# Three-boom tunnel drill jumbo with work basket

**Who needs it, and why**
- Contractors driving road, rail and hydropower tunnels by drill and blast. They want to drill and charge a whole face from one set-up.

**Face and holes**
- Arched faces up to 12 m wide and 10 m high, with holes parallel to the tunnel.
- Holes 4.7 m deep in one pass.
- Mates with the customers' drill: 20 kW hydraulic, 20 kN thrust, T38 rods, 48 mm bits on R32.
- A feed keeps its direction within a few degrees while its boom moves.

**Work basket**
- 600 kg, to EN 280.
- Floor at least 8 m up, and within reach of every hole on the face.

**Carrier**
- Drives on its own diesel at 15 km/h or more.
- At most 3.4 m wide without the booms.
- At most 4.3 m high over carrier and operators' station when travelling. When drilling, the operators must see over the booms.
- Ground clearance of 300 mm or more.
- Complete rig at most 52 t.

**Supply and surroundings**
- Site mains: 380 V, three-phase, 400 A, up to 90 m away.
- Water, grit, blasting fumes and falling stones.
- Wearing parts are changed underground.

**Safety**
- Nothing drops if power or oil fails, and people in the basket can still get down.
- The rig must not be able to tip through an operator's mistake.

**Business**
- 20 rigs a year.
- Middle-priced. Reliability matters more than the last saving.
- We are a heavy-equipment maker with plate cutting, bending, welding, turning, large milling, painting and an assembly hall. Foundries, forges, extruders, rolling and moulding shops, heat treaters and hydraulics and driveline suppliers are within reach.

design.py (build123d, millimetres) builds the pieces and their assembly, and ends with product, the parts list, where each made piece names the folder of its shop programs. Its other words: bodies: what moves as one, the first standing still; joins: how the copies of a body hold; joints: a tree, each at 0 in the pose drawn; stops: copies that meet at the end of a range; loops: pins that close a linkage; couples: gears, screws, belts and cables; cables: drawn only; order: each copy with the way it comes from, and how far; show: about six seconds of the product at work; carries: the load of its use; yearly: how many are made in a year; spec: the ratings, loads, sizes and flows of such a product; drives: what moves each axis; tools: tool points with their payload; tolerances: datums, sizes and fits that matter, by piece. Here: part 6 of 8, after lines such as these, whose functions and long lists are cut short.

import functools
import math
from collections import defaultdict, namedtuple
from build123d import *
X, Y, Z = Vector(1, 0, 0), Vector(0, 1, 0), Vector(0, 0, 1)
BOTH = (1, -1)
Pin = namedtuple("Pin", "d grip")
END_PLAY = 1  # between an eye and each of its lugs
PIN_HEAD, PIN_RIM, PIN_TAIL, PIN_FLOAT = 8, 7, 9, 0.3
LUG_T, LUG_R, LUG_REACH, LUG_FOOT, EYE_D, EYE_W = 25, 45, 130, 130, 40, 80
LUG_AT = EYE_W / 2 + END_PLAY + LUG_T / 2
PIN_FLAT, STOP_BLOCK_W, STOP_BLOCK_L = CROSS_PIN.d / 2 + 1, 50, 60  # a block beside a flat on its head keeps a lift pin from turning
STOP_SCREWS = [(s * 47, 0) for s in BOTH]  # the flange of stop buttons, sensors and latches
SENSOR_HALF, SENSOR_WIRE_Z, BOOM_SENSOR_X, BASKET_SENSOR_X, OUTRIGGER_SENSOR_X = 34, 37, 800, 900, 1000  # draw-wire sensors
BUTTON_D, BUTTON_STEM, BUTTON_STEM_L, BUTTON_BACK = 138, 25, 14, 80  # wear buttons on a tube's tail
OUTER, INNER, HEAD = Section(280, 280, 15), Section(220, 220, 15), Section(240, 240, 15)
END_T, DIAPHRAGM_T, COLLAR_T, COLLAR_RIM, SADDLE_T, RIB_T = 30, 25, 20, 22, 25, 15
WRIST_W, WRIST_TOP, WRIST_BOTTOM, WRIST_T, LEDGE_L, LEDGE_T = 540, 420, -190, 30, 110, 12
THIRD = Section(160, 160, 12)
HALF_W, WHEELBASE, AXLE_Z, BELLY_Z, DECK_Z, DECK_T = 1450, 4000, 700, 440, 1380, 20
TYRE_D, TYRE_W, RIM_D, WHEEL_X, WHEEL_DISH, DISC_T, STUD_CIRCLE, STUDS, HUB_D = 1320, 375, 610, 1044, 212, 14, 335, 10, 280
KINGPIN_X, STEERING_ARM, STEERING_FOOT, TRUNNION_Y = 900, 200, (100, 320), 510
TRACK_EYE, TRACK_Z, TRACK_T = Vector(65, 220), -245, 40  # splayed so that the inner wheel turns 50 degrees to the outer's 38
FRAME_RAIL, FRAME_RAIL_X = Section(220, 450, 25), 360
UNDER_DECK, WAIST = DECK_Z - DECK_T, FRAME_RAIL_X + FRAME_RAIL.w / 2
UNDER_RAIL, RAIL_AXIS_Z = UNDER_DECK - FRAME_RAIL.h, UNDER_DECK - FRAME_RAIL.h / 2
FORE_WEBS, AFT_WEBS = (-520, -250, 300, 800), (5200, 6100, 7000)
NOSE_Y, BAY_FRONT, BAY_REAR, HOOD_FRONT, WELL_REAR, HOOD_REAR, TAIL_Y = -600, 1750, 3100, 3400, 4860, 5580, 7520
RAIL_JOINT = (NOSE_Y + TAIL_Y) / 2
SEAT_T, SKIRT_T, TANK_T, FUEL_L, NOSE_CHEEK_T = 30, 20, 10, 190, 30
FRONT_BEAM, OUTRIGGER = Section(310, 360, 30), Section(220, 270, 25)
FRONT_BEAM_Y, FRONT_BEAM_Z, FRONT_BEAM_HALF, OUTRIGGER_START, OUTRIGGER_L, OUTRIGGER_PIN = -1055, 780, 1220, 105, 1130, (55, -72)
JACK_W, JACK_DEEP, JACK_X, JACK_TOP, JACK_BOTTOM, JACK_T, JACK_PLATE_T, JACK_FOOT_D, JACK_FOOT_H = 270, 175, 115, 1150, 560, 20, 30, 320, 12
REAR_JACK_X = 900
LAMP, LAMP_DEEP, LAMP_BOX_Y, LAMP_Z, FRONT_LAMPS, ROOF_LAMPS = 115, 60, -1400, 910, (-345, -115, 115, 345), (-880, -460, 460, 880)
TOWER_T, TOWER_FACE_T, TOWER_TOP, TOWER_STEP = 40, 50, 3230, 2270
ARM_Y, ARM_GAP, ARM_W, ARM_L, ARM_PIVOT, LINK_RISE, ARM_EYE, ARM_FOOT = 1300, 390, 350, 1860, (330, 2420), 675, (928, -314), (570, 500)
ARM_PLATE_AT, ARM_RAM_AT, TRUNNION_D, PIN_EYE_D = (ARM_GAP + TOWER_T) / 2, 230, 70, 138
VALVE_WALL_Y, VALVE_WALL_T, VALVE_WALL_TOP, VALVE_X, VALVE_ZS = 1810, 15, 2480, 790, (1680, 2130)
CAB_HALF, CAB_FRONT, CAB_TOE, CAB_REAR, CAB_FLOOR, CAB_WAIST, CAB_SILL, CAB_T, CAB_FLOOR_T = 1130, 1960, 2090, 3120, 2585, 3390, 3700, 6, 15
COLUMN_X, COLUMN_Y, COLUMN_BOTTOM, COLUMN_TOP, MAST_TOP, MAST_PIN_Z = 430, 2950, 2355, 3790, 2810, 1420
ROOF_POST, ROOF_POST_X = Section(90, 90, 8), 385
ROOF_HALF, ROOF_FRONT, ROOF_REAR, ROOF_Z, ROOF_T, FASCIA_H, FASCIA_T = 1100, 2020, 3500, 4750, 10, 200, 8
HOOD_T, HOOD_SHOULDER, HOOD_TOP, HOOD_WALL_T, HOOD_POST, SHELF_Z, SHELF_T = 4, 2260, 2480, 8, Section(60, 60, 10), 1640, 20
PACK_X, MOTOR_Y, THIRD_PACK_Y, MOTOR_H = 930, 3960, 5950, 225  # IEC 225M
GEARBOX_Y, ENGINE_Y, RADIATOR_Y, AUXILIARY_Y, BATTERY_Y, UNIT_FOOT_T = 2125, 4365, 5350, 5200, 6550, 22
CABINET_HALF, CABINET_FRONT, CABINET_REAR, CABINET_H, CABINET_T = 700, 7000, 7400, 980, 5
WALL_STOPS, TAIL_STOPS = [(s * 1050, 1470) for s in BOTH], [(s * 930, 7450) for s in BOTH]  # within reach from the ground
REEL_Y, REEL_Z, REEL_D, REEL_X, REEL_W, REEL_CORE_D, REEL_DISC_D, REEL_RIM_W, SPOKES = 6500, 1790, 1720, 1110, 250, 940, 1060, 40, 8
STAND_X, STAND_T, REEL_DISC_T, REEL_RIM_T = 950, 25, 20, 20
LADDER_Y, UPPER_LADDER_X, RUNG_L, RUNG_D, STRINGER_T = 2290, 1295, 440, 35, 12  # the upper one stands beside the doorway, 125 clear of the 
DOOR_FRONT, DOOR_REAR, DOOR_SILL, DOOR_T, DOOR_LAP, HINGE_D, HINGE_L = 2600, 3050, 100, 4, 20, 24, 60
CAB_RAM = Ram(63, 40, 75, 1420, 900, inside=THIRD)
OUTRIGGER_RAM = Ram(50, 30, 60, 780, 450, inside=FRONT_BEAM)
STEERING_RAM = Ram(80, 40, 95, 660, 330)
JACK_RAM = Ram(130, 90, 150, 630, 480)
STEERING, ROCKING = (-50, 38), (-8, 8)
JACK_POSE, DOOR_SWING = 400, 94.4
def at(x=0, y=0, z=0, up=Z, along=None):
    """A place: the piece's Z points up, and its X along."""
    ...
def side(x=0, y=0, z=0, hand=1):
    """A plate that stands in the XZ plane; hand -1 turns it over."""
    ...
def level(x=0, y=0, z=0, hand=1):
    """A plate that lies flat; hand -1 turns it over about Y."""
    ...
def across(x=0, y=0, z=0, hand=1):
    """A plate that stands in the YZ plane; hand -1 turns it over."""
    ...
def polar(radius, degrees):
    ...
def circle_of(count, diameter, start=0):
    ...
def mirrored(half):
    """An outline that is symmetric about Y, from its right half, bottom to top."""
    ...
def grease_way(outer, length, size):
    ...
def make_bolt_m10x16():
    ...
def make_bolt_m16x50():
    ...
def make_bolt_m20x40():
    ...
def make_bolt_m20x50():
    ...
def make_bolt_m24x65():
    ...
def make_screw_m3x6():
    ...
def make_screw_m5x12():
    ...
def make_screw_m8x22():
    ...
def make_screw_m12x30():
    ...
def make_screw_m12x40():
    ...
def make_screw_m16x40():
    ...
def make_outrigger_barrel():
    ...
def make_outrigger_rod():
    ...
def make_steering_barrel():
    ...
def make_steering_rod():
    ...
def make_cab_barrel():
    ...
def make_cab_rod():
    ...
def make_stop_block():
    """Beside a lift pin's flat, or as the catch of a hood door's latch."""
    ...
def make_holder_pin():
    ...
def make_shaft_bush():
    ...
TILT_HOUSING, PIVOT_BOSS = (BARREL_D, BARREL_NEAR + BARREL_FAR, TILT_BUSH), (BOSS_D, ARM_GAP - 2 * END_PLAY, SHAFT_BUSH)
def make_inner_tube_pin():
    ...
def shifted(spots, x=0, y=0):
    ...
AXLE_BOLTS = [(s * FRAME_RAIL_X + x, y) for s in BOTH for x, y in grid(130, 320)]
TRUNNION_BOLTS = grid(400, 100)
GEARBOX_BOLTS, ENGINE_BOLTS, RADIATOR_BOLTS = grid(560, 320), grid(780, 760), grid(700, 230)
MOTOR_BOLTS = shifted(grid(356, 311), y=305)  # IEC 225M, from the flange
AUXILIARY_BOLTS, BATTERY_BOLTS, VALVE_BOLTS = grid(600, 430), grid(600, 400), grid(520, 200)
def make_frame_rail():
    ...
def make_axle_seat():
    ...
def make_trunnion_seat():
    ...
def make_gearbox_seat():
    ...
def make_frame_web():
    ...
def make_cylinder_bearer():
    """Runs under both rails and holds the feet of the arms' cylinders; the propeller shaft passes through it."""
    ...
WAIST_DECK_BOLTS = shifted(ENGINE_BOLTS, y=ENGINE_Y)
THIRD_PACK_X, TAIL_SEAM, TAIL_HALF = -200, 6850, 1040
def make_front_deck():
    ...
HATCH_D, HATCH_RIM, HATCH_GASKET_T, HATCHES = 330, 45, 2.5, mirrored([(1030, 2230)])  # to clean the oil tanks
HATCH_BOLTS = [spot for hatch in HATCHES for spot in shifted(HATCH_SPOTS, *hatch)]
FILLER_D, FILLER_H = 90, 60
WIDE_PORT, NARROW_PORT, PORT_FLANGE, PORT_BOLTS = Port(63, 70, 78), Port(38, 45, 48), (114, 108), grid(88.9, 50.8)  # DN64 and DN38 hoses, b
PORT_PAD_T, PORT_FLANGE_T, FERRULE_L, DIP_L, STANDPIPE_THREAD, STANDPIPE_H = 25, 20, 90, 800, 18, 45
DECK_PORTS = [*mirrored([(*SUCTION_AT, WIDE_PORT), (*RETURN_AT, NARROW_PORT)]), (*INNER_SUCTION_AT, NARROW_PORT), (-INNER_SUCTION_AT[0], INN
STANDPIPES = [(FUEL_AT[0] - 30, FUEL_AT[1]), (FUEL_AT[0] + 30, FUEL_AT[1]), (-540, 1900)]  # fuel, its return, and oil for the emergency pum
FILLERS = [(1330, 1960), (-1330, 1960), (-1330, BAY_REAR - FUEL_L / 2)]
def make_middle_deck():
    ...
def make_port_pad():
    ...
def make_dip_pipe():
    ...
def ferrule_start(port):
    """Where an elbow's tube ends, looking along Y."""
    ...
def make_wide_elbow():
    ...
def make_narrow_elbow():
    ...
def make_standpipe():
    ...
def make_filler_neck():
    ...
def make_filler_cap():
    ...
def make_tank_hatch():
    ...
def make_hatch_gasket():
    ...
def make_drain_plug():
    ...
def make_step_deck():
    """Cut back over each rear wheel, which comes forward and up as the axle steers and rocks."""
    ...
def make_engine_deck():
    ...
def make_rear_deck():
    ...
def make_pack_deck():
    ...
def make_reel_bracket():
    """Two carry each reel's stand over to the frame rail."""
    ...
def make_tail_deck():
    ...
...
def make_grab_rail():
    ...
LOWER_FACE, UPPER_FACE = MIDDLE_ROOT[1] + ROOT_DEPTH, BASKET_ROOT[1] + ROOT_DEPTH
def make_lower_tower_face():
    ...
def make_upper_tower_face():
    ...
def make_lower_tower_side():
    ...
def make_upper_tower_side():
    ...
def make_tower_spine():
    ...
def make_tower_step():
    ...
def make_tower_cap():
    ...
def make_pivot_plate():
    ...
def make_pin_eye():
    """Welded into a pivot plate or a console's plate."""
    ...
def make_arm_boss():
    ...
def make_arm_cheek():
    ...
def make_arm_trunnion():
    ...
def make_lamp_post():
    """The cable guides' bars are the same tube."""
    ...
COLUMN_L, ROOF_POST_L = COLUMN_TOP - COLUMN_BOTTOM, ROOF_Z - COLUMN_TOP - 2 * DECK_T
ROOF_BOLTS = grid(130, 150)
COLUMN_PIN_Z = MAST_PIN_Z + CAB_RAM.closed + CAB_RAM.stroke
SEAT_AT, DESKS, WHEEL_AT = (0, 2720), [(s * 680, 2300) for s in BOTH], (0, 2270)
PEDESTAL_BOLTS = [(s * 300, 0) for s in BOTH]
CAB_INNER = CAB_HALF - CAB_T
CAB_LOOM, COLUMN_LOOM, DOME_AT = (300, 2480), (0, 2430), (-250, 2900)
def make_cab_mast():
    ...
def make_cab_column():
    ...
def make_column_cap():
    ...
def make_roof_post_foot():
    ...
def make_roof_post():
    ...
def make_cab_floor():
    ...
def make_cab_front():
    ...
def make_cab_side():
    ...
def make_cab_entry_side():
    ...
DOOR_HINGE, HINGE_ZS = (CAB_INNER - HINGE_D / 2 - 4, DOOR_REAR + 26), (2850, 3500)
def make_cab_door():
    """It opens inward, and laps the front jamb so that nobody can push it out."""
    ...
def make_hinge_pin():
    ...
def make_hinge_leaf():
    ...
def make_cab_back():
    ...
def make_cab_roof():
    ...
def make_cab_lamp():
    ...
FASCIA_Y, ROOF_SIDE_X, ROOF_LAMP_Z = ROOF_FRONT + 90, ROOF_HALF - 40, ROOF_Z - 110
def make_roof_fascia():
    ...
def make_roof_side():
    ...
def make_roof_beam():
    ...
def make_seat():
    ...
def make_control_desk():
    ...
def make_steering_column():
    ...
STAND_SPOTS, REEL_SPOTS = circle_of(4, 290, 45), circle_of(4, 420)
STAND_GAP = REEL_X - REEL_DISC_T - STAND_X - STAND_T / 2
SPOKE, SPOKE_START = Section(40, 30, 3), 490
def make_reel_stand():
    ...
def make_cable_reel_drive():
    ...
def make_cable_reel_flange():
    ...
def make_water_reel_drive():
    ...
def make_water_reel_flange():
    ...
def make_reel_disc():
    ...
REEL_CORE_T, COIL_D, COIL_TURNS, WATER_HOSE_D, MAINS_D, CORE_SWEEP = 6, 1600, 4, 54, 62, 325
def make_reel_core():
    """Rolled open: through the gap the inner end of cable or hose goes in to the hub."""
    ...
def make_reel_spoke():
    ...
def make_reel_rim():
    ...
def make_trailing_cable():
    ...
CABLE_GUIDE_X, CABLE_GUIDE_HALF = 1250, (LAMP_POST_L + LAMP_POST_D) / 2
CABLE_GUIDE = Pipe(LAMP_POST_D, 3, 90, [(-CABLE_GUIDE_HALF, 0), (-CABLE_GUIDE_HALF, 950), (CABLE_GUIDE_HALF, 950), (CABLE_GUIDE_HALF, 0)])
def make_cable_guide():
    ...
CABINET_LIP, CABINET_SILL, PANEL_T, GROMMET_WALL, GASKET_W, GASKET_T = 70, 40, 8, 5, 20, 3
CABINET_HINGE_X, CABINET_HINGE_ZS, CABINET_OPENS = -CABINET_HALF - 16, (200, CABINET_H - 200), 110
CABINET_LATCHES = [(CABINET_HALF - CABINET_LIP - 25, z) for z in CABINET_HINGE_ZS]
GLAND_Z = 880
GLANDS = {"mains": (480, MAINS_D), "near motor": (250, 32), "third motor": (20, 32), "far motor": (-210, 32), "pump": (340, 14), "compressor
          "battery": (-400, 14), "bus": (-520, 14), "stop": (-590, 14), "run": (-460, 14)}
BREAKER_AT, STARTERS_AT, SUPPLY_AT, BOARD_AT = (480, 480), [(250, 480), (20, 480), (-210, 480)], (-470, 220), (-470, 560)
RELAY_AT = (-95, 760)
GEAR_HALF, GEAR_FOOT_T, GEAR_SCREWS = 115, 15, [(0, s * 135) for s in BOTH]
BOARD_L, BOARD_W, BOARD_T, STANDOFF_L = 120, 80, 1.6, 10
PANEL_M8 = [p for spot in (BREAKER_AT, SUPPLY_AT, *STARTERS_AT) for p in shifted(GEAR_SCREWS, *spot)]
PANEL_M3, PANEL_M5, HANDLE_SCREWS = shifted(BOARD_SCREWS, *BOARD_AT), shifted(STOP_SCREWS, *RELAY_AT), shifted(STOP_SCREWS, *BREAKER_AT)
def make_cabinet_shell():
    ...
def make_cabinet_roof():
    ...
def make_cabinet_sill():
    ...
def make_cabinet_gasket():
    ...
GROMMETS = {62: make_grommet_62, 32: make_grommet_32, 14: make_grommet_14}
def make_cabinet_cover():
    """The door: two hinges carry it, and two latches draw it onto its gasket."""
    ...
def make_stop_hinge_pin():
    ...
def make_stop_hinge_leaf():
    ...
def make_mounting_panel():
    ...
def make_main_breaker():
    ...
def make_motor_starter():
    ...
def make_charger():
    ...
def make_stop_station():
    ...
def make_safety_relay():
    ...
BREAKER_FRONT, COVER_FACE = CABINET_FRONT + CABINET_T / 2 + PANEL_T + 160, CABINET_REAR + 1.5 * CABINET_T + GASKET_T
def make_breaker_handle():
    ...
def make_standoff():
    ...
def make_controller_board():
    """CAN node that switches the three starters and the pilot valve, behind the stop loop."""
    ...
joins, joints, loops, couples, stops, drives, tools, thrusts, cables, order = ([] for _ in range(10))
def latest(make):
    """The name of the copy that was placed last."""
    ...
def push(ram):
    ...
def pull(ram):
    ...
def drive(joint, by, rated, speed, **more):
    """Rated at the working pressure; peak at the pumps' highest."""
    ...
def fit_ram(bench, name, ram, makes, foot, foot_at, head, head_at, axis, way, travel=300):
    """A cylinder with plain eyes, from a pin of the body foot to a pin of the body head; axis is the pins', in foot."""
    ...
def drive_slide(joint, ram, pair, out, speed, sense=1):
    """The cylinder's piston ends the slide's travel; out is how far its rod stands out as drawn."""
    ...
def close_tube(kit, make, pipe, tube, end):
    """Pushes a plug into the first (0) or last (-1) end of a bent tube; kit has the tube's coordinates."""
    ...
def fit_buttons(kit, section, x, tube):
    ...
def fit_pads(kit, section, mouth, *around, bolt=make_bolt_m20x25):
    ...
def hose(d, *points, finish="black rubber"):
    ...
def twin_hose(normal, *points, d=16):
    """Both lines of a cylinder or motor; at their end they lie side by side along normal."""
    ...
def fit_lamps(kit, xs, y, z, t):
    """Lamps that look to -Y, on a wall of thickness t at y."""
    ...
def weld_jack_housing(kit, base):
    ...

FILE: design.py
def fit_jack(name, kit):
    leg = kit.aside(name, Pos(JACK_X, 0, 0), name)
    foot = leg.moved(Location(), f"{name} foot")
    pair = leg.step([kit.copy(make_jack_barrel, at(JACK_X, 0, JACK_TOP)), leg.copy(make_jack_rod, at(z=JACK_FOOT_H)), foot.copy(make_jack_socket)])[:2]
    foot.put(make_jack_foot, way=-Z)
    foot.screws(make_screw_m16x40, [(0, 0, FOOT_SCREW_Z)], -Z)
    kit.take(leg, -Z, 800)
    kit.screws(make_bolt_m16x50, [(x, y, JACK_TOP + JACK_PLATE_T) for x, y in JACK_SCREWS], Z, 60, X * 300, -Z * 900)
    joint = leg.joint(name, "slide", kit, -Z, (0, JACK_RAM.stroke), JACK_POSE)
    stops.extend({"joint": joint, "at": end - JACK_POSE, "between": pair} for end in (0, JACK_RAM.stroke))
    drive(joint, pair, push(JACK_RAM), 60)
    foot.joint(foot.body, "ball", leg, Z, FOOT_TILT, where=(0, 0, JACK_BALL_Z), slack=True, after={joint: -JACK_POSE / 2})  # it swivels once it is off a level floor


ELBOWS = {WIDE_PORT: make_wide_elbow, NARROW_PORT: make_narrow_elbow}


def balance_port(f, s):
    return f.moved(at(s * (WAIST - PORT_PAD_T), *BALANCE_PORT, -X * s, Z * s))


def fit_tank_ports(f):
    seats = [(f.moved(at(x, y, DECK_Z + PORT_PAD_T)), port) for x, y, port in DECK_PORTS]
    for seat, port in seats + [(balance_port(f, s), WIDE_PORT) for s in BOTH]:
        seat.put(ELBOWS[port], way=Z, travel=200)
        seat.screws(make_screw_m12x40, [(x, y, PORT_FLANGE_T) for x, y in PORT_BOLTS], Z, 220)
    f.screws(make_standpipe, [(x, y, DECK_Z) for x, y in STANDPIPES], Z, DIP_L + 100)


def from_tank(f, s, spot, port):
    """Where a hose leaves its elbow on the deck."""
    return f.via(*(Vector(s * spot[0], spot[1] + FERRULE_L, DECK_Z + PORT_PAD_T) + ferrule_start(port)), Y)


def weld_tank(f, s, rail, roof):
    """Every wall is welded to floor and roof, the partition before the end closes the bay. Each tank is then tried with air at 0.3 bar."""
    for x, y, _ in DECK_PORTS:
        if s * x > 0:
            f.put(make_port_pad, at(x, y, DECK_Z + PORT_PAD_T / 2), Z, weld=roof)
            f.put(make_dip_pipe, at(x, y, UNDER_DECK - DIP_L), -Z, weld=roof)
    inner = f.put(make_tank_side, across(s * (WAIST + TANK_T / 2)), -Z, 1000, weld=[rail, roof])
    balance_port(f, s).put(make_port_pad, at(z=-PORT_PAD_T / 2), Z, 100, weld=inner)
    if s > 0:
        wall = f.put(make_ladder_tank_wall, at(z=TANK_FLOOR), X, weld=[inner, roof])
        recess = f.put_all(make_toe_recess, [at(z=TANK_FLOOR)], -Z, 1000, weld=[wall, roof])
    else:
        wall, recess = f.put(make_tank_wall, level(z=UNDER_DECK, hand=s), -X, weld=[inner, roof]), []
    floor = f.put(make_tank_floor, level(z=TANK_FLOOR - DECK_T / 2, hand=s), -Z, weld=[inner, wall, *recess])
    for y in (BAY_REAR - FUEL_L, BAY_REAR)[s > 0:]:
        f.put(make_tank_end, side(y=y - TANK_T / 2, hand=s), Y, 400, weld=[inner, wall, floor, roof])
    return wall


def weld_frame(f):
    """Rails, decks, tanks, nose and tail. Gives the decks, by name."""
    fore = f.put_all(make_frame_rail, [at(s * FRAME_RAIL_X, NOSE_Y, RAIL_AXIS_Z, along=Y) for s in BOTH], None)
    aft = [f.put(make_frame_rail, at(s * FRAME_RAIL_X, RAIL_JOINT, RAIL_AXIS_Z, along=Y), Y, weld=rail) for s, rail in zip(BOTH, fore)]
    for rails, ys in ((fore, FORE_WEBS), (aft, AFT_WEBS)):
        f.put_all(make_frame_web, [side(0, y, RAIL_AXIS_Z) for y in ys], Z, 600, weld=rails)
    seat_z = UNDER_RAIL - SEAT_T / 2
    f.put(make_axle_seat, at(z=seat_z), -Z, weld=fore)
    f.put_all(make_trunnion_seat, [at(0, WHEELBASE + s * TRUNNION_Y, seat_z) for s in BOTH], -Z, weld=aft)
    for s, rail in zip(BOTH, fore):
        f.put(make_gearbox_seat, level(0, GEARBOX_Y, seat_z, s), -Z, weld=rail)
    for lug_side in BOTH:
        f.put_all(make_cylinder_bearer, [side(y=ARM_Y + s * ARM_RAM_AT + lug_side * LUG_AT) for s in BOTH], -Z, weld=fore)
    decks = {name: f.put(make, at(z=DECK_Z - DECK_T / 2), Z, weld=rails) for name, make, rails in (
        ("front", make_front_deck, fore), ("middle", make_middle_deck, fore), ("step", make_step_deck, fore + aft), ("engine", make_engine_deck, aft),
        ("rear", make_rear_deck, aft), ("pack", make_pack_deck, aft), ("tail", make_tail_deck, aft))}
    bumper = f.put(make_bumper, side(y=TAIL_Y + TOWER_T / 2), Y, weld=aft)
    cheeks = [f.put(make_nose_cheek, across(s * (WAIST + NOSE_CHEEK_T / 2)), X * s, weld=rail) for s, rail in zip(BOTH, fore)]
    beam = f.put(make_front_beam, at(-FRONT_BEAM_HALF, FRONT_BEAM_Y, FRONT_BEAM_Z), X, 2 * FRONT_BEAM_HALF, weld=cheeks)
    for s, rail, rear_rail, cheek in zip(BOTH, fore, aft, cheeks):
        out = X * s
        f.put_all(make_beam_gusset, [side(s * (WAIST + NOSE_CHEEK_T), FRONT_BEAM_Y + t * 85, FRONT_BEAM_Z + FRONT_BEAM.h / 2, s) for t in BOTH], Z, weld=[beam, cheek])
        for x in (930, FRONT_BEAM_HALF - COLLAR_T):
            f.put(make_beam_collar, across(s * x, FRONT_BEAM_Y, FRONT_BEAM_Z), out, 500, weld=beam)
        f.put(make_mudguard, across(s * (WAIST + NOSE_CHEEK_T), 0, AXLE_Z, s), out, weld=cheek)
        decks["rear rail", s] = rear_rail
        decks["tank wall", s] = weld_tank(f, s, rail, decks["middle"])
        jack_wall = f.put(make_jack_wall, side(y=WELL_REAR + SEAT_T / 2, hand=s), out, 1100, weld=[rear_rail, decks["rear"]])
        weld_jack_housing(rear_jack(f, s), jack_wall)
        skirt = f.put(make_rear_skirt, across(s * (HALF_W - SKIRT_T / 2)), out, weld=[jack_wall, decks["rear"], bumper])
        f.put(make_stop_block, across(s * (HOOD_X + HOOD_DOOR_T - LATCH_GRIP + PIN_HEAD / 2), HOOD_LATCH[0], DECK_Z + STOP_BLOCK_L / 2), Z, weld=skirt)
        f.put_all(make_reel_bracket, [at(s * WAIST, REEL_Y + t * 250, UNDER_DECK, Y * s, out) for t in BOTH], -Z, 900, weld=[rear_rail, decks["pack"]])
        f.put(make_reel_stand, across(s * STAND_X, REEL_Y, REEL_Z), Z, weld=decks["pack"])
        guide = f.put(make_cable_guide, side(s * CABLE_GUIDE_X, TAIL_Y + TOWER_T / 2, 1100), Z, weld=bumper)
        f.put_all(make_lamp_post, [across(s * CABLE_GUIDE_X + CABLE_GUIDE.corners[0][0] + CABLE_GUIDE.d / 2, TAIL_Y + TOWER_T / 2, z) for z in (1580, 1720)], Y, weld=guide)
    f.put_all(make_filler_neck, [at(x, y, DECK_Z) for x, y in FILLERS], Z, weld=decks["middle"])
    f.put(make_nose_slope, at(0, NOSE_FRONT + 20, NOSE_BROW + 5, X.cross(NOSE_SLOPE).normalized()), X.cross(NOSE_SLOPE), weld=cheeks)
    nose = f.put(make_nose_front, side(y=NOSE_FRONT + NOSE_SKIN_T / 2), -Y, weld=cheeks)
    lamp_box = f.put(make_lamp_box, at(z=LAMP_Z - LAMP_BOX_H / 2), -Y, weld=nose)
    f.put(make_lamp_box_lid, at(z=LAMP_Z + (LAMP_BOX_H + LAMP_BOX_T) / 2), -Y, weld=lamp_box)
    return decks


def rear_jack(f, s):
    return f.moved(at(s * REAR_JACK_X, WELL_REAR + SEAT_T, along=Y))


def weld_eyes(kit, wall, s, spots):
    kit.put_all(make_pin_eye, [side(x, s * ARM_PLATE_AT, z + rise) for x, z in spots for rise in (0, LINK_RISE)], Y * s, weld=wall)


def weld_tower(f, base):
    tower = f.aside("tower")
    spines = tower.put_all(make_tower_spine, [across(s * 130, ARM_Y) for s in BOTH], None)
    pivots = [tower.put(make_pivot_plate, side(y=ARM_Y + s * ARM_PLATE_AT), Y * s, weld=spines) for s in BOTH]
    for s, pivot in zip(BOTH, pivots):
        weld_eyes(tower.moved(at(y=ARM_Y)), pivot, s, mirrored([ARM_PIVOT]))
    sides = tower.put_all(make_upper_tower_side, [across(s * 195) for s in BOTH], -Y, weld=pivots[1])
    upper = tower.put(make_upper_tower_face, side(y=UPPER_FACE + TOWER_FACE_T / 2), -Y, weld=sides)
    tower.put(make_tower_cap, at(z=TOWER_TOP + DECK_T / 2), Z, weld=[upper, *pivots])
    sides = tower.put_all(make_lower_tower_side, [across(s * 195) for s in BOTH], -Y, weld=upper)
    lower = tower.put(make_lower_tower_face, side(y=LOWER_FACE + TOWER_FACE_T / 2), -Y, weld=sides)
    tower.put(make_tower_step, at(z=TOWER_STEP + DECK_T / 2), -Y, 600, weld=[upper, lower])
    f.take(tower, Z)
    joins.extend([wall, base, "weld"] for wall in (lower, upper, *pivots))


def weld_upperworks(f, decks):
    """What stands on the decks: valve wall, cab masts, wheel wells, the hood's frame, ladders and the cabinet."""
    f.put(make_valve_wall, side(y=VALVE_WALL_Y), Z, weld=decks["middle"])
    masts = f.put_all(make_cab_mast, [at(s * COLUMN_X, COLUMN_Y, MAST_TOP, X, -Z) for s in BOTH], Z, weld=decks["middle"])
    for make, y, post_y, base in ((make_hood_front, HOOD_FRONT + HOOD_WALL_T / 2, HOOD_POST_YS[0], decks["step"]), (make_hood_back, HOOD_REAR - HOOD_WALL_T / 2, HOOD_POST_YS[1], decks["rear"])):
        wall = f.put(make, side(y=y), Z, weld=base)
        f.put(make_hood_ledge, at(0, post_y, HOOD_TOP - LEDGE_T / 2), Z, weld=wall)
        for s in BOTH:
            decks["hood post", s] = f.put(make_hood_post, at(s * (HOOD_X - HOOD_POST.h / 2), post_y, DECK_Z, X * s, Z), X * s, weld=base)
            inward = math.copysign(1, post_y - y)
            f.put(make_hood_lug, at(s * STRUT_FOOT[0], post_y + inward * (HOOD_POST.w + HOOD_LUG_T) / 2, STRUT_FOOT[1], Y, Z), Y * inward, weld=decks["hood post", s])
            f.put(make_hood_lug, side(s * HOOD_PIVOT[0], y + inward * (HOOD_WALL_T + HOOD_LUG_T) / 2, HOOD_PIVOT[1], s), X * s, weld=wall)
    for s in BOTH:
        walls_ = [f.put(make_well_side, across(s * (WAIST - DECK_T / 2)), [Y * 200, Z * 1300], weld=decks["engine"]),
                  f.put(make_well_end, side(y=WELL_REAR + DECK_T / 2, hand=s), Z, 1300, weld=decks["rear"])]
        f.put(make_well_roof, level(z=SHELF_Z - SHELF_T / 2, hand=s), [Y * 200, Z * 1100], weld=walls_)

    upper = f.put_all(make_upper_stringer, [side(UPPER_LADDER_X, LADDER_Y + s * (RUNG_L + STRINGER_T) / 2) for s in BOTH], Z, weld=decks["middle"])
    lower = [f.put(make_lower_stringer, side(y=LADDER_Y + s * (RUNG_L + STRINGER_T) / 2), X, weld=[decks["tank wall", 1], above]) for s, above in zip(BOTH, upper)]
    for stringers, rungs in ((upper, [(UPPER_LADDER_X, z) for z in UPPER_RUNGS]), (lower, LOWER_RUNGS)):
        f.put_all(make_rung, [at(x, LADDER_Y - RUNG_L / 2, z, Y) for x, z in rungs], X, 60, weld=stringers)
    for s, stringer in zip(BOTH, lower):
        place = side(y=LADDER_Y + s * (RUNG_L / 2 + STRINGER_T + LOWER_GRAB.d / 2))
        grab = f.put(make_lower_grab_rail, place, Y * s, 100, weld=stringer)
        for end in (0, -1):
            close_tube(f.moved(place), make_grab_rail_bung, LOWER_GRAB, grab, end)
    f.put(make_grab_rail, across(UPPER_LADDER_X, LADDER_Y - RUNG_L / 2 - STRINGER_T, 1630, -1), -Y, 100, weld=upper[1])

    shell = f.put(make_cabinet_shell, at(z=DECK_Z), Z, weld=decks["tail"])
    f.put(make_mounting_panel, side(0, CABINET_FRONT + (CABINET_T + PANEL_T) / 2, DECK_Z), Y, 700, weld=shell)
    f.put_all(make_cabinet_sill, [side(0, CABINET_REAR, DECK_Z + z) for z in (CABINET_SILL / 2, CABINET_H - CABINET_SILL / 2)], Y, 100, weld=shell)
    f.put(make_cabinet_roof, at(z=DECK_Z + CABINET_H + CABINET_T / 2), Z, weld=shell)
    return masts


def fit_outriggers(f):
    for s, name in zip(BOTH, ("right", "left")):
        beam = f.moved(at(0, FRONT_BEAM_Y, FRONT_BEAM_Z, along=X * s))
        slider = beam.aside(f"{name} outrigger", Pos(OUTRIGGER_RAM.stroke, 0, 0), f"{name} outrigger")
        tube = slider.put(make_outrigger, at(OUTRIGGER_START))
        jack = slider.moved(Pos(OUTRIGGER_START + OUTRIGGER_L, 0, -FRONT_BEAM_Z))
        weld_jack_housing(jack, tube)
        fit_jack(f"{name} front jack", jack)
        fit_buttons(slider, OUTRIGGER, OUTRIGGER_START + BUTTON_BACK, tube)
        x, z = OUTRIGGER_PIN
        pair = fit_ram(slider, f"{name} outrigger cylinder", OUTRIGGER_RAM, (make_outrigger_barrel, make_outrigger_rod), beam, (x, 0, z), slider, (OUTRIGGER_ROD_X, 0, z), Y, -X, 1200)
        joint = slider.joint(f"{name} outrigger", "slide", f, X, (0, OUTRIGGER_RAM.stroke), OUTRIGGER_RAM.stroke)
        drive_slide(joint, OUTRIGGER_RAM, pair, OUTRIGGER_RAM.stroke, 60)
        slider.pin((OUTRIGGER_ROD_X, 0, z), Y * s, make_inner_tube_pin, Pin(EYE_D, OUTRIGGER.w))
        beam.take(slider, X, 1400)
        beam.pin((x, 0, z), Y * s, make_front_beam_pin, Pin(EYE_D, FRONT_BEAM.w))
        fit_pads(beam, FRONT_BEAM, FRONT_BEAM_HALF, bolt=make_bolt_m20x40)
        fit_length_sensor(beam, FRONT_BEAM, OUTRIGGER_SENSOR_X, jack.via(0, 0, FRONT_BEAM_Z + FRONT_BEAM.h / 2 + SENSOR_WIRE_Z, X))
        lay_jack_leads(f, s, beam, jack)
        fit_jack(f"{name} rear jack", rear_jack(f, s))
        port = JACK_RAM.outer / 2
        twin_hose(Y, *forward_between_rails(f, s * 72), f.via(s * (WAIST + 15), *NOSE_PORT, s, 0, 0), f.via(s * 1150, -950, 1060, 3 * s, -1, 0),
                  jack.via(-40, 0, JACK_PORT_Z, X), jack.via(JACK_X - port, 0, JACK_PORT_Z, X))
        twin_hose(X, *forward_between_rails(f, s * 34), beam.via(30, 0, FRONT_BEAM.h / 2 + 10, -Z), beam.via(30, 0, 120, -Z), beam.via(x + 140, 0, z + OUTRIGGER_RAM.outer / 2 + 22, 1, 0, -2))
        twin_hose(X, *aft_between_rails(f, s * 180), f.via(s * 200, 4850, 1000, 0, 1, -1), f.via(s * 560, 5130, 820, s, 0.2, 0), rear_jack(f, s).via(JACK_X + port, 0, 900, -X))


def fit_wheels(hub, faces):
    """hub: Z points outward along the axle from the wheels' bolting face."""
    for up in faces:
        hub.step([hub.copy(make, at(up=up)) for make in (make_wheel_rim, make_tyre)], Z, 1000)
    hub.screws(make_wheel_nut, [(x, y, DISC_T) for x, y in STUD_SPOTS], Z, 450)


def bolt_shaft(kit, start, length, z):
    for y, out in ((start, Y), (start + length, -Y)):
        kit.screws(make_screw_m12x40, [Vector(u, y, z + v) + out * FLANGE_T for u, v in FLANGE_SPOTS], out, 200, -Z * (z - 200))


def gear(follows, driver, ratio, between):
    couples.append({"follows": follows, "drive": driver, "ratio": ratio, "between": between, "unit": True})
    return follows

def fit_driveline(f, decks):
    """The engine drives all four wheels through the gearbox, three cardan shafts and the axles' own gears."""
    sides = list(zip(BOTH, ("right", "left")))
    hubs = {(s, y): f.moved(at(s * WHEEL_X, y, AXLE_Z, X * s), f"{side_} {end} wheel") for s, side_ in sides for y, end in ((0, "front"), (WHEELBASE, "rear"))}
    lower, middle, upper = (f.moved(Location(), name) for name in ("drive shaft", "layshaft", "engine shaft"))
    hub_place, engine_place, gearbox_place = at(z=HUB_BACK - WHEEL_X), at(0, ENGINE_Y, DECK_Z), at(y=GEARBOX_Y)
    front = f.step([lower.copy(make_front_pinion, at(z=AXLE_Z)), *(hubs[s, 0].copy(make_front_hub, hub_place) for s in BOTH), f.copy(make_front_axle, at(z=AXLE_Z))], -Z, 700)
    f.screws(make_bolt_m24x65, [(x, y, AXLE_Z + AXLE_PAD - 40) for x, y in AXLE_BOLTS], -Z, 400)
    lower.put(make_front_shaft, at(0, FRONT_PINION, AXLE_Z, Y), [Y * 1300, -Z * 600])
    engine = f.step([f.copy(make_engine, engine_place), upper.copy(make_engine_shaft, engine_place)], Z, 1600)
    f.screws(make_screw_m16x40, [(x, y, DECK_Z + UNIT_FOOT_T) for x, y in WAIST_DECK_BOLTS], Z, 1200)
    upper.put(make_rear_shaft, at(0, GEARBOX_INPUT, UPPER_SHAFT_Z, Y), [-Y * 200, -Z * 1000])
    gears = f.step([kit.copy(make, gearbox_place) for kit, make in ((upper, make_input_shaft), (middle, make_layshaft), (lower, make_output_shaft), (f, make_transmission))], -Z, 1200)
    f.screws(make_bolt_m20x50, [(x, GEARBOX_Y + y, UNDER_RAIL - SEAT_T - 25) for x, y in GEARBOX_BOLTS], -Z, 500)
    bolt_shaft(upper, GEARBOX_INPUT, REAR_SHAFT_L, UPPER_SHAFT_Z)

    axle = f.aside("rear axle", at(0, WHEELBASE, AXLE_Z), "rear axle")
    halves = axle.moved(Location(), "half shafts")
    knuckles = {s: axle.moved(level(s * KINGPIN_X, hand=s), f"{side_} knuckle") for s, side_ in sides}
    track_eyes = {s: knuckles[s].point(TRACK_EYE.X, TRACK_EYE.Y, s * (TRACK_Z - TRACK_T / 2)) for s in BOTH}
    track_rod = knuckles[1].moved(Pos(TRACK_EYE), "track rod")
    rear = axle.step([halves.copy(make_half_shafts), *(hubs[s, WHEELBASE].copy(make_rear_hub, hub_place) for s in BOTH), lower.copy(make_rear_pinion, at(0, WHEELBASE, AXLE_Z)),
                      axle.copy(make_rear_axle), *(knuckles[s].copy(make_steering_knuckle) for s in BOTH),
                      *(knuckles[s].copy(make_track_arm, at(up=Z * s, along=TRACK_EYE)) for s in BOTH), track_rod.copy(make_track_rod),
                      *(f.copy(make_axle_trunnion, at(0, WHEELBASE - s * TRUNNION_Y, AXLE_Z)) for s in BOTH)])
    rocking = axle.joint("rear axle rocking", "hinge", f, Y, ROCKING, holds_by="load")
    stops.extend({"joint": rocking, "at": end, "between": [latest(make_rear_axle), decks["rear rail", s]]} for s, end in zip(BOTH, ROCKING))
    steering_rams = []
    for s, side_ in sides:
        foot, eye = (s * STEERING_FOOT[0], STEERING_FOOT[1], 0), (0, STEERING_ARM, 0)
        pair = fit_ram(axle, f"{side_} steering cylinder", STEERING_RAM, (make_steering_barrel, make_steering_rod), axle, foot, knuckles[s], eye, Z * s, [Vector(s * 12, 84, 0), -Z * 400])
        axle.pin(foot, Z)
        knuckles[s].pin(eye, Z * s)
        steering_rams.append(pair)
    # The two cylinders are piped crosswise: one pushes while the other pulls. Rated at full lock.
    drive(knuckles[1].joint("right steering", "hinge", axle, Z, STEERING), steering_rams[0], (push(STEERING_RAM) + pull(STEERING_RAM)) * STEERING_ARM / 2000, 15)
    knuckles[-1].joint("left steering", "hinge", axle, Z)
    track_rod.joint("track rod", "hinge", knuckles[1], Z, where=track_rod.local(track_eyes[1]))
    loops.insert(0, {"between": [track_rod.body, knuckles[-1].body], "at": list(track_eyes[-1]), "axis": list(Z)})
    f.take(axle, -Z, 700)
    f.screws(make_bolt_m24x65, [(x, WHEELBASE + s * TRUNNION_Y + y, AXLE_Z + AXLE_PAD - 40) for s in BOTH for x, y in TRUNNION_BOLTS], -Z, 400)
    lower.put(make_rear_shaft, at(0, REAR_OUTPUT, AXLE_Z, Y), -Z, 600)
    bolt_shaft(lower, FRONT_PINION, FRONT_SHAFT_L, AXLE_Z)
    bolt_shaft(lower, REAR_OUTPUT, REAR_SHAFT_L, AXLE_Z)
    for (s, y), hub in hubs.items():
        fit_wheels(hub, (Z,) if y else (-Z, Z))
        hub.joint(hub.body, "hinge", knuckles[s] if y else f, Z * s)
    for kit, z in ((lower, AXLE_Z), (middle, LAYSHAFT_Z), (upper, UPPER_SHAFT_Z)):
        kit.joint(kit.body, "hinge", f, Y, where=(0, GEARBOX_Y, z))
    halves.joint(halves.body, "hinge", axle, X)

    gear(lower.body, hubs[1, 0].body, AXLE_RATIO, front[:2])
    gear(middle.body, lower.body, -OUTPUT_GEAR / LAY_GEAR, gears[1:3])
    gear(upper.body, middle.body, -LAY_GEAR / INPUT_GEAR, gears[:2])
    gear(hubs[-1, 0].body, lower.body, 1 / AXLE_RATIO, [front[2], front[0]])
    gear(halves.body, lower.body, 1 / AXLE_RATIO, [rear[0], rear[3]])
    for s, hub in zip(BOTH, rear[1:3]):
        gear(hubs[s, WHEELBASE].body, halves.body, 1, [hub, rear[0]])
    top_gear = round(950 * AXLE_RATIO * OUTPUT_GEAR / INPUT_GEAR)
    drive(hubs[1, 0].body, engine, top_gear, 477, peak=top_gear)  # 19.8 km/h; the two lower gears, converter slip and differentials are left out
    return axle


def fit_box(f, make, place):
    kit = f.moved(place)
    kit.put(make, way=Z, travel=500)
    kit.screws(make_screw_m5x12, [(x, y, 5) for x, y in STOP_SCREWS], Z, 500)


def fit_length_sensor(kit, section, x, hook):
    """On top of a tube; its wire is hooked to what slides out."""
    fit_box(kit, make_length_sensor, at(x, 0, section.h / 2, along=Y))
    hose(1.5, kit.via(x + SENSOR_HALF, 0, section.h / 2 + SENSOR_WIRE_Z, X), hook, finish="steel")


def fit_services(f):
    for k, place in enumerate((at(PACK_X, MOTOR_Y, SHELF_Z), at(-PACK_X, MOTOR_Y, SHELF_Z), at(THIRD_PACK_X, THIRD_PACK_Y, DECK_Z, along=-Y)), 1):
        pack = f.aside(f"power pack {k}", place)
        pack.put(make_main_motor)
        pack.put(make_main_pump, at(z=MOTOR_H), -Y)
        for s in BOTH:
            pack.screws(make_bolt_m16x50, [(x, MOTOR_FLANGE_T, MOTOR_H + z) for x, z in PUMP_SPOTS if s * x > 0], Y, 55, X * s * 500)
        f.take(pack, Z, 1200)
        pack.screws(make_screw_m16x40, [(x, y, UNIT_FOOT_T) for x, y in MOTOR_BOLTS], Z, 900)
    for make, x, y, bolts in ((make_radiator, 0, RADIATOR_Y, RADIATOR_BOLTS), (make_water_pump, PACK_X, AUXILIARY_Y, AUXILIARY_BOLTS),
                              (make_compressor, -PACK_X, AUXILIARY_Y, AUXILIARY_BOLTS), (make_battery_box, 0, BATTERY_Y, BATTERY_BOLTS)):
        f.put(make, at(x, y, DECK_Z), Z, 1200)
        f.screws(make_screw_m16x40, [(u, v, DECK_Z + UNIT_FOOT_T) for u, v in shifted(bolts, x, y)], Z, 1200)
    face = VALVE_WALL_Y - VALVE_WALL_T / 2
    f.put_all(make_valve_bank, [side(s * VALVE_X, face, z) for s in BOTH for z in VALVE_ZS], -Y, 600)
    f.screws(make_screw_m12x30, [(x, face - 15, z) for x, z in VALVE_WALL_BOLTS], -Y, 400)
    f.put(make_travel_valve, side(0, VALVE_WALL_BACK, TRAVEL_Z, -1), [Y * 100, Z * 900])
    f.screws(make_screw_m12x30, [(x, VALVE_WALL_BACK + 15, TRAVEL_Z + z) for x, z in TRAVEL_BOLTS], Y, 400)
    fit_box(f, make_fuse_box, side(FUSES_AT[0], VALVE_WALL_BACK, FUSES_AT[1], -1))
    fit_box(f, make_safety_controller, side(INTERLOCK_AT[0], VALVE_WALL_BACK, INTERLOCK_AT[1], -1))
    f.put(make_emergency_pump, side(EMERGENCY_AT[0], VALVE_WALL_BACK, EMERGENCY_AT[1], -1), [Y * 100, Z * 900])
    f.screws(make_screw_m12x30, [(x, VALVE_WALL_BACK + 15, z) for x, z in shifted(EMERGENCY_BOLTS, *EMERGENCY_AT)], Y, 400)
    fit_tank_ports(f)
    for k, (x, y) in enumerate(FILLERS, 1):
        f.put(make_filler_cap, at(x, y, DECK_Z + FILLER_H), Z, 100, press=f"Filler neck-{k}")
    f.put_all(make_hatch_gasket, [at(x, y, DECK_Z + 1.5) for x, y in HATCHES], Z)
    f.put_all(make_tank_hatch, [at(x, y, DECK_Z + HATCH_GASKET_T + TANK_T / 2) for x, y in HATCHES], Z)
    f.screws(make_screw_m12x30, [(x, y, DECK_Z + HATCH_GASKET_T + TANK_T) for x, y in HATCH_BOLTS], Z)
    f.screws(make_drain_plug, [(x, y, BELLY_Z) for x, y in mirrored(DRAINS)], -Z)
    fit_lamps(f, FRONT_LAMPS, LAMP_BOX_Y, LAMP_Z, LAMP_BOX_T)

    panel = CABINET_FRONT + CABINET_T / 2 + PANEL_T
    for make, spots in ((make_main_breaker, [BREAKER_AT]), (make_motor_starter, STARTERS_AT), (make_charger, [SUPPLY_AT]), (make_standoff, PANEL_M3)):
        f.put_all(make, [at(x, panel, DECK_Z + z, Y) for x, z in spots], Y, 600)
    f.screws(make_screw_m8x22, [(x, panel + GEAR_FOOT_T, DECK_Z + z) for x, z in PANEL_M8], Y, 600)
    f.put(make_controller_board, side(BOARD_AT[0], panel + STANDOFF_L, DECK_Z + BOARD_AT[1], -1), Y, 600)
    f.screws(make_screw_m3x6, [(x, panel + STANDOFF_L + BOARD_T, DECK_Z + z) for x, z in PANEL_M3], Y, 600)
    shell, lip = latest(make_cabinet_shell), CABINET_REAR + CABINET_T / 2
    for x, d in GLANDS.values():
        f.put(GROMMETS[d], at(x, CABINET_FRONT - CABINET_T / 2, DECK_Z + GLAND_Z, -Y), -Y, 40, press=shell)
    f.put(make_cabinet_gasket, side(0, lip + 0.75 * GASKET_T, DECK_Z), Y, glue=shell)
    fit_box(f, make_safety_relay, at(RELAY_AT[0], panel, DECK_Z + RELAY_AT[1], Y))
    fit_cabinet_door(f, shell)
    for place in (*(at(x, y, DECK_Z) for x, y in TAIL_STOPS), *(side(x, face, z) for x, z in WALL_STOPS)):
        fit_box(f, make_stop_station, place)


def fit_latch(name, door, place):
    """place lies on the door's outer face; the tongue, shut, points along its X, and goes in through the slot."""
    seat = door.moved(place)
    handle = seat.moved(Location(), name)
    pair = seat.step([seat.copy(make_latch_housing), handle.copy(make_latch_handle)], [X * (10 - LATCH_REACH) / 2, Z * 60])
    seat.screws(make_screw_m5x12, [(x, y, LATCH_T) for x, y in STOP_SCREWS], Z, 60)
    return handle.joint(name, "hinge", door, Z, holds_by=pair)


def fit_cabinet_door(f, shell):
    door = f.aside("cabinet door", body="cabinet door")
    panel = door.put(make_cabinet_cover, side(0, COVER_FACE - CABINET_T / 2, DECK_Z))
    for z in CABINET_HINGE_ZS:
        place = at(CABINET_HINGE_X, COVER_FACE, DECK_Z + z)
        fixed, _ = door.step([f.copy(make_stop_hinge_pin, place, weld=shell), door.copy(make_stop_hinge_leaf, place, weld=panel)], -X)
    latches = [fit_latch(f"cabinet latch {k}", door, at(x, COVER_FACE, DECK_Z + z, Y, X)) for k, (x, z) in enumerate(CABINET_LATCHES, 1)]
    fit_box(door, make_breaker_handle, side(BREAKER_AT[0], COVER_FACE, DECK_Z + BREAKER_AT[1], -1))
    f.take(door, [-X * 25, Y * 500])
    swing = door.joint("cabinet door", "hinge", f, Z, (0, CABINET_OPENS), where=place.position, holds_by="hand", after=dict.fromkeys(latches, 90))
    stops.append({"joint": swing, "at": CABINET_OPENS, "between": [panel, fixed]})
    hose(8, f.via(-590, CABINET_FRONT + CABINET_T / 2 + PANEL_T, DECK_Z + 300, Y), f.via(-600, CABINET_FRONT + 200, DECK_Z + 100, Y),
         door.via(-590, COVER_FACE - CABINET_T, DECK_Z + 300, Y), finish="green plastic")  # earth strap


def fit_hood_door(f, name, s, make, post_):
    door = f.aside(name, body=name)
    panel = door.put(make, side(hand=s))
    ends = list(zip(BOTH, (HOOD_FRONT + HOOD_WALL_T, HOOD_REAR - HOOD_WALL_T)))
    for t, wall in ends:
        door.put(make_hood_ear, at(s * HOOD_PIVOT[0], wall + t * (HOOD_LUG_T + SHOULDER_L / 2), HOOD_PIVOT[1], Y * s, Vector(s * HOOD_SLOPE.X, 0, HOOD_SLOPE.Y)), Z, weld=panel)
        door.put(make_hood_lug, side(s * STRUT_HEAD[0], wall + t * (HOOD_POST.w + HOOD_LUG_T / 2), STRUT_HEAD[1], -s), -X * s, weld=panel)
    for t, wall in ends:
        face, strut = wall + t * (HOOD_POST.w + HOOD_LUG_T), f"{name} {'front' if t > 0 else 'rear'} strut"
        head, foot = (Vector(s * x, face + t * (SHOULDER_L - PIN_FLOAT - STRUT_T / 2), z) for x, z in (STRUT_HEAD, STRUT_FOOT))
        tube = door.moved(at(*head, Y, foot - head), f"{strut} tube")
        rod = tube.moved(Pos((foot - head).length, 0, 0), f"{strut} rod")
        struts = door.step([tube.copy(make_gas_spring_tube), rod.copy(make_gas_spring_rod)], Y * t, 60)
        door.screws(make_pivot_screw, [(head.X, face, head.Z)], Y * t, 60)
        tube.joint(f"{strut} head", "hinge", door, Z)
        rod.joint(f"{strut} stroke", "slide", tube, X, (STRUT_L - STRUT_STROKE, STRUT_L), (foot - head).length)
        loops.append({"between": [rod.body, f.body], "at": list(foot), "axis": list(Y)})
    latch = fit_latch(f"{name} latch", door, at(s * (HOOD_X + HOOD_DOOR_T), *HOOD_LATCH, X * s, -Z))
    f.take(door, [Z * 15, X * s * 600])
    for t, wall in ends:
        f.screws(make_pivot_screw, [(s * HOOD_PIVOT[0], wall + t * HOOD_LUG_T, HOOD_PIVOT[1])], Y * t, 60)
        f.screws(make_pivot_screw, [(s * STRUT_FOOT[0], wall + t * (HOOD_POST.w + HOOD_LUG_T), STRUT_FOOT[1])], Y * t, 60, -X * s * 125, Z * 900)
    swing = door.joint(name, "hinge", f, -Y * s, (0, HOOD_OPENS), where=(s * HOOD_PIVOT[0], ends[0][1] + HOOD_LUG_T, HOOD_PIVOT[1]), holds_by=struts, after={latch: 90})
    stops.append({"joint": swing, "at": 0, "between": [panel, post_]})
    return panel


def fit_hood(f, decks):
    """The roofs are bolted: they come off only to lift a unit out."""
    for s, name, make in zip(BOTH, ("near hood door", "far hood door"), (make_near_hood_side, make_far_hood_side)):
        panel = fit_hood_door(f, name, s, make, decks["hood post", s])
        roof = f.put(make_hood_roof, side(y=HOOD_REAR if s > 0 else HOOD_FRONT, hand=s), Z)
        f.screws(make_bolt_m10x16, [(s * x, y, HOOD_TOP + HOOD_T) for y in HOOD_POST_YS for x in HOOD_ROOF_SCREWS], Z)
        stops.append({"joint": name, "at": HOOD_OPENS, "between": [panel, roof]})


def fit_reel(f, name, s, make_drive, make_flange):
    stand = f.moved(across(s * (STAND_X + STAND_T / 2), REEL_Y, REEL_Z, s))
    reel = f.aside(name, across(s * REEL_X, REEL_Y, REEL_Z, s), name)
    core_ = reel.put(make_reel_core)
    for out in (Z, -Z):
        face = Z * REEL_W / 2 + out * (REEL_W / 2 + REEL_DISC_T)
        disc = reel.put(make_reel_disc, at(*(face - out * REEL_DISC_T / 2)), out, weld=core_)
        z = (face + out * SPOKE.h / 2).Z
        spokes = reel.put_all(make_reel_spoke, [at(x, y, z, along=Vector(x, y)) for x, y in circle_of(SPOKES, 2 * SPOKE_START)], out, weld=disc)
        reel.put(make_reel_rim, at(z=z - REEL_RIM_W / 2), out, weld=spokes)
    pair = reel.step([stand.copy(make_drive), reel.copy(make_flange, at(z=-REEL_DISC_T - STAND_GAP))], -Z)
    reel.screws(make_bolt_m16x50, [(x, y, -REEL_DISC_T - 30) for x, y in REEL_SPOTS], -Z)
    stand.take(reel, Z, 900)
    stand.screws(make_bolt_m16x50, [(x, y, -STAND_T) for x, y in STAND_SPOTS], -Z, 320, Y * 1100)
    drive(reel.joint(name, "hinge", f, Z), pair, 2500, 90)
    return reel


def reel_tail(reel, z):
    """From the slip rings or swivel, through the disc and inside the core, out of its gap onto the first turn."""
    spiral = [reel.via(*polar(r, a), z, *polar(1, a + turn), 0) for r, a, turn in ((215, -75, 20), (400, -38, 62))]
    return [reel.via(0, 0, -REEL_DISC_T, Z), reel.via(0, 0, 5, Z), *spiral]


def fit_reels(f):
    cable_reel = fit_reel(f, "cable reel", 1, make_cable_reel_drive, make_cable_reel_flange)
    f.steps.append({"put": [cable_reel.copy(make_trailing_cable)], "in_place": "wound"})
    pitch, points = REEL_W / COIL_TURNS, []
    first = REEL_W - pitch / 2
    hose(MAINS_D, *reel_tail(cable_reel, first), cable_reel.via(*polar(REEL_CORE_D / 2, -18), first, *polar(1, 50), 0))
    water_reel = fit_reel(f, "water reel", -1, make_water_reel_drive, make_water_reel_flange)
    for layer in range(3):
        r = REEL_CORE_D / 2 + (layer + 0.5) * pitch
        for turn in range(COIL_TURNS)[::(-1) ** layer]:
            points += [water_reel.via(x, y, first - turn * pitch, -y, x, 0) for x, y in circle_of(8, 2 * r)]
    hose(WATER_HOSE_D, *reel_tail(water_reel, first), *points)


def fit_cab(f, masts):
    cab = f.aside("cab", body="cab")
    floor = cab.put(make_cab_floor, at(z=CAB_FLOOR - CAB_FLOOR_T / 2))
    columns = [cab.moved(at(s * COLUMN_X, COLUMN_Y, COLUMN_TOP, X, -Z)) for s in BOTH]
    tubes = [column.put(make_cab_column, way=-X, travel=500, weld=floor) for column in columns]
    walls_ = [cab.put(make_cab_front, across(-CAB_INNER), Z), cab.put(make_cab_back, side(y=CAB_REAR - 15), Z, weld=floor)]
    flanks = [cab.put(make, across(s * (CAB_HALF - CAB_T / 2)), X * s, weld=[floor, *walls_]) for s, make in zip(BOTH, (make_cab_entry_side, make_cab_side))]
    cab.put(make_grab_rail, side(CAB_HALF, (DOOR_REAR + CAB_REAR) / 2, 2850), X, weld=flanks[0])
    door = cab.aside("cab door", body="cab door")
    panel = door.put(make_cab_door, across(CAB_INNER - DOOR_T / 2))
    for z in HINGE_ZS:
        door.step([cab.copy(make_hinge_pin, at(*DOOR_HINGE, z), weld=flanks[0]), door.copy(make_hinge_leaf, at(*DOOR_HINGE, z), weld=panel)], -X)
    cab.take(door, Z, 1200)
    swing = door.joint("cab door", "hinge", cab, -Z, (0, DOOR_SWING), where=(*DOOR_HINGE, HINGE_ZS[0]), holds_by="hand")
    stops.extend({"joint": swing, "at": end, "between": [panel, wall]} for end, wall in ((0, flanks[0]), (DOOR_SWING, walls_[1])))
    for s, tube in zip(BOTH, tubes):
        cab.put(make_column_cap, at(s * COLUMN_X, COLUMN_Y, COLUMN_TOP + DECK_T / 2), Z, weld=tube)
    for make, spots in ((make_seat, [SEAT_AT]), (make_steering_column, [WHEEL_AT]), (make_control_desk, DESKS)):
        cab.put_all(make, [at(x, y, CAB_FLOOR) for x, y in spots], Z, 1400)
        cab.screws(make_screw_m12x30, [(x, y, CAB_FLOOR + 15) for spot in spots for x, y in shifted(PEDESTAL_BOLTS, *spot)], Z, 1400)
    canopy = cab.aside("cab roof")
    roof = canopy.put(make_cab_roof, at(z=ROOF_Z + ROOF_T / 2))
    for s in BOTH:
        leg = canopy.put(make_roof_post, at(s * ROOF_POST_X, COLUMN_Y, ROOF_Z, X, -Z), -Z, weld=roof)
        canopy.put(make_roof_post_foot, at(s * COLUMN_X, COLUMN_Y, COLUMN_TOP + 1.5 * DECK_T), -Z, weld=leg)
        canopy.put(make_roof_beam, across(s * (ROOF_POST_X + (ROOF_POST.h + RIB_T) / 2)), X * s, 800, weld=[roof, leg])
    canopy.put(make_roof_fascia, side(y=FASCIA_Y), -Y, weld=roof)
    for s in BOTH:
        canopy.put(make_roof_side, across(s * ROOF_SIDE_X), X * s, weld=roof)
    fit_lamps(canopy, ROOF_LAMPS, FASCIA_Y, ROOF_LAMP_Z, FASCIA_T)
    canopy.put(make_cab_lamp, at(*DOME_AT, ROOF_Z), -Z)
    canopy.screws(make_screw_m8x22, [(*DOME_AT, ROOF_Z + ROOF_T)], Z)
    cab.take(canopy, Z)
    cab.screws(make_screw_m16x40, [(s * COLUMN_X + x, COLUMN_Y + y, COLUMN_TOP + 2 * DECK_T) for s in BOTH for x, y in ROOF_BOLTS], Z)

    lift = cab.joint("cab lift", "slide", f, Z, (0, CAB_RAM.stroke), CAB_RAM.stroke, (COLUMN_X, COLUMN_Y, MAST_TOP))
    for s, mast in zip(BOTH, masts):
        fit_buttons(f.moved(at(s * COLUMN_X, COLUMN_Y, MAST_TOP, X, -Z)), THIRD, BUTTON_BACK, mast)
        foot = at(s * COLUMN_X, COLUMN_Y, MAST_PIN_Z, X, Z)
        pair = f.step([f.copy(make_cab_barrel, foot), cab.copy(make_cab_rod, foot * Pos(CAB_RAM.closed + CAB_RAM.stroke, 0, 0))], Z, 1800)
        f.pin(foot.position, -Y, make_holder_pin, Pin(EYE_D, THIRD.w))
    stops.extend({"joint": lift, "at": end, "between": pair} for end in (-CAB_RAM.stroke, 0))
    drive(lift, pair, 2 * push(CAB_RAM), 80)
    f.take(cab, Z, 2000)
    for column in columns:
        column.on(f).pin((COLUMN_TOP - COLUMN_PIN_Z, 0, 0), Y, make_inner_tube_pin, Pin(EYE_D, INNER.w))
        fit_pads(column.on(f), INNER, COLUMN_L, Y * 300, Z * 2200)
    return cab


def weld_arm(arm, make_cheek, webs):
    """Two cheeks, the webs between them and a bushed boss at each end."""
    plates = [arm.copy(make, at(a[0], 0, a[1], along=(run := Vector(b[0] - a[0], 0, b[1] - a[1])), up=run.cross(Y).normalized())) for make, (a, b) in webs]
    cheeks = [arm.copy(make_cheek, side(y=s * (ARM_W - LUG_T) / 2), weld=plates) for s in BOTH]
    for name in (cheeks[0], *plates, cheeks[1]):
        arm.step([name], -Y if arm.steps else None, 500)
    half = ARM_GAP / 2 - END_PLAY
    spots = [at(x, -half, 0, Y, Z) for x in (0, ARM_L)]
    bosses = arm.put_all(make_arm_boss, spots, Y, 500, weld=cheeks)
    if make_cheek is make_arm_cheek:
        arm.put(make_arm_trunnion, at(ARM_EYE[0], 0, ARM_EYE[1], Y), Y, 600, weld=cheeks)
    for x, boss in zip((0, ARM_L), bosses):
        for s in BOTH:
            arm.put(make_shaft_bush, at(x, s * half, 0, -Y * s), Y * s, press=boss)
    for spot in spots:
        arm.moved(spot).nipples(grease_way(*PIVOT_BOSS))
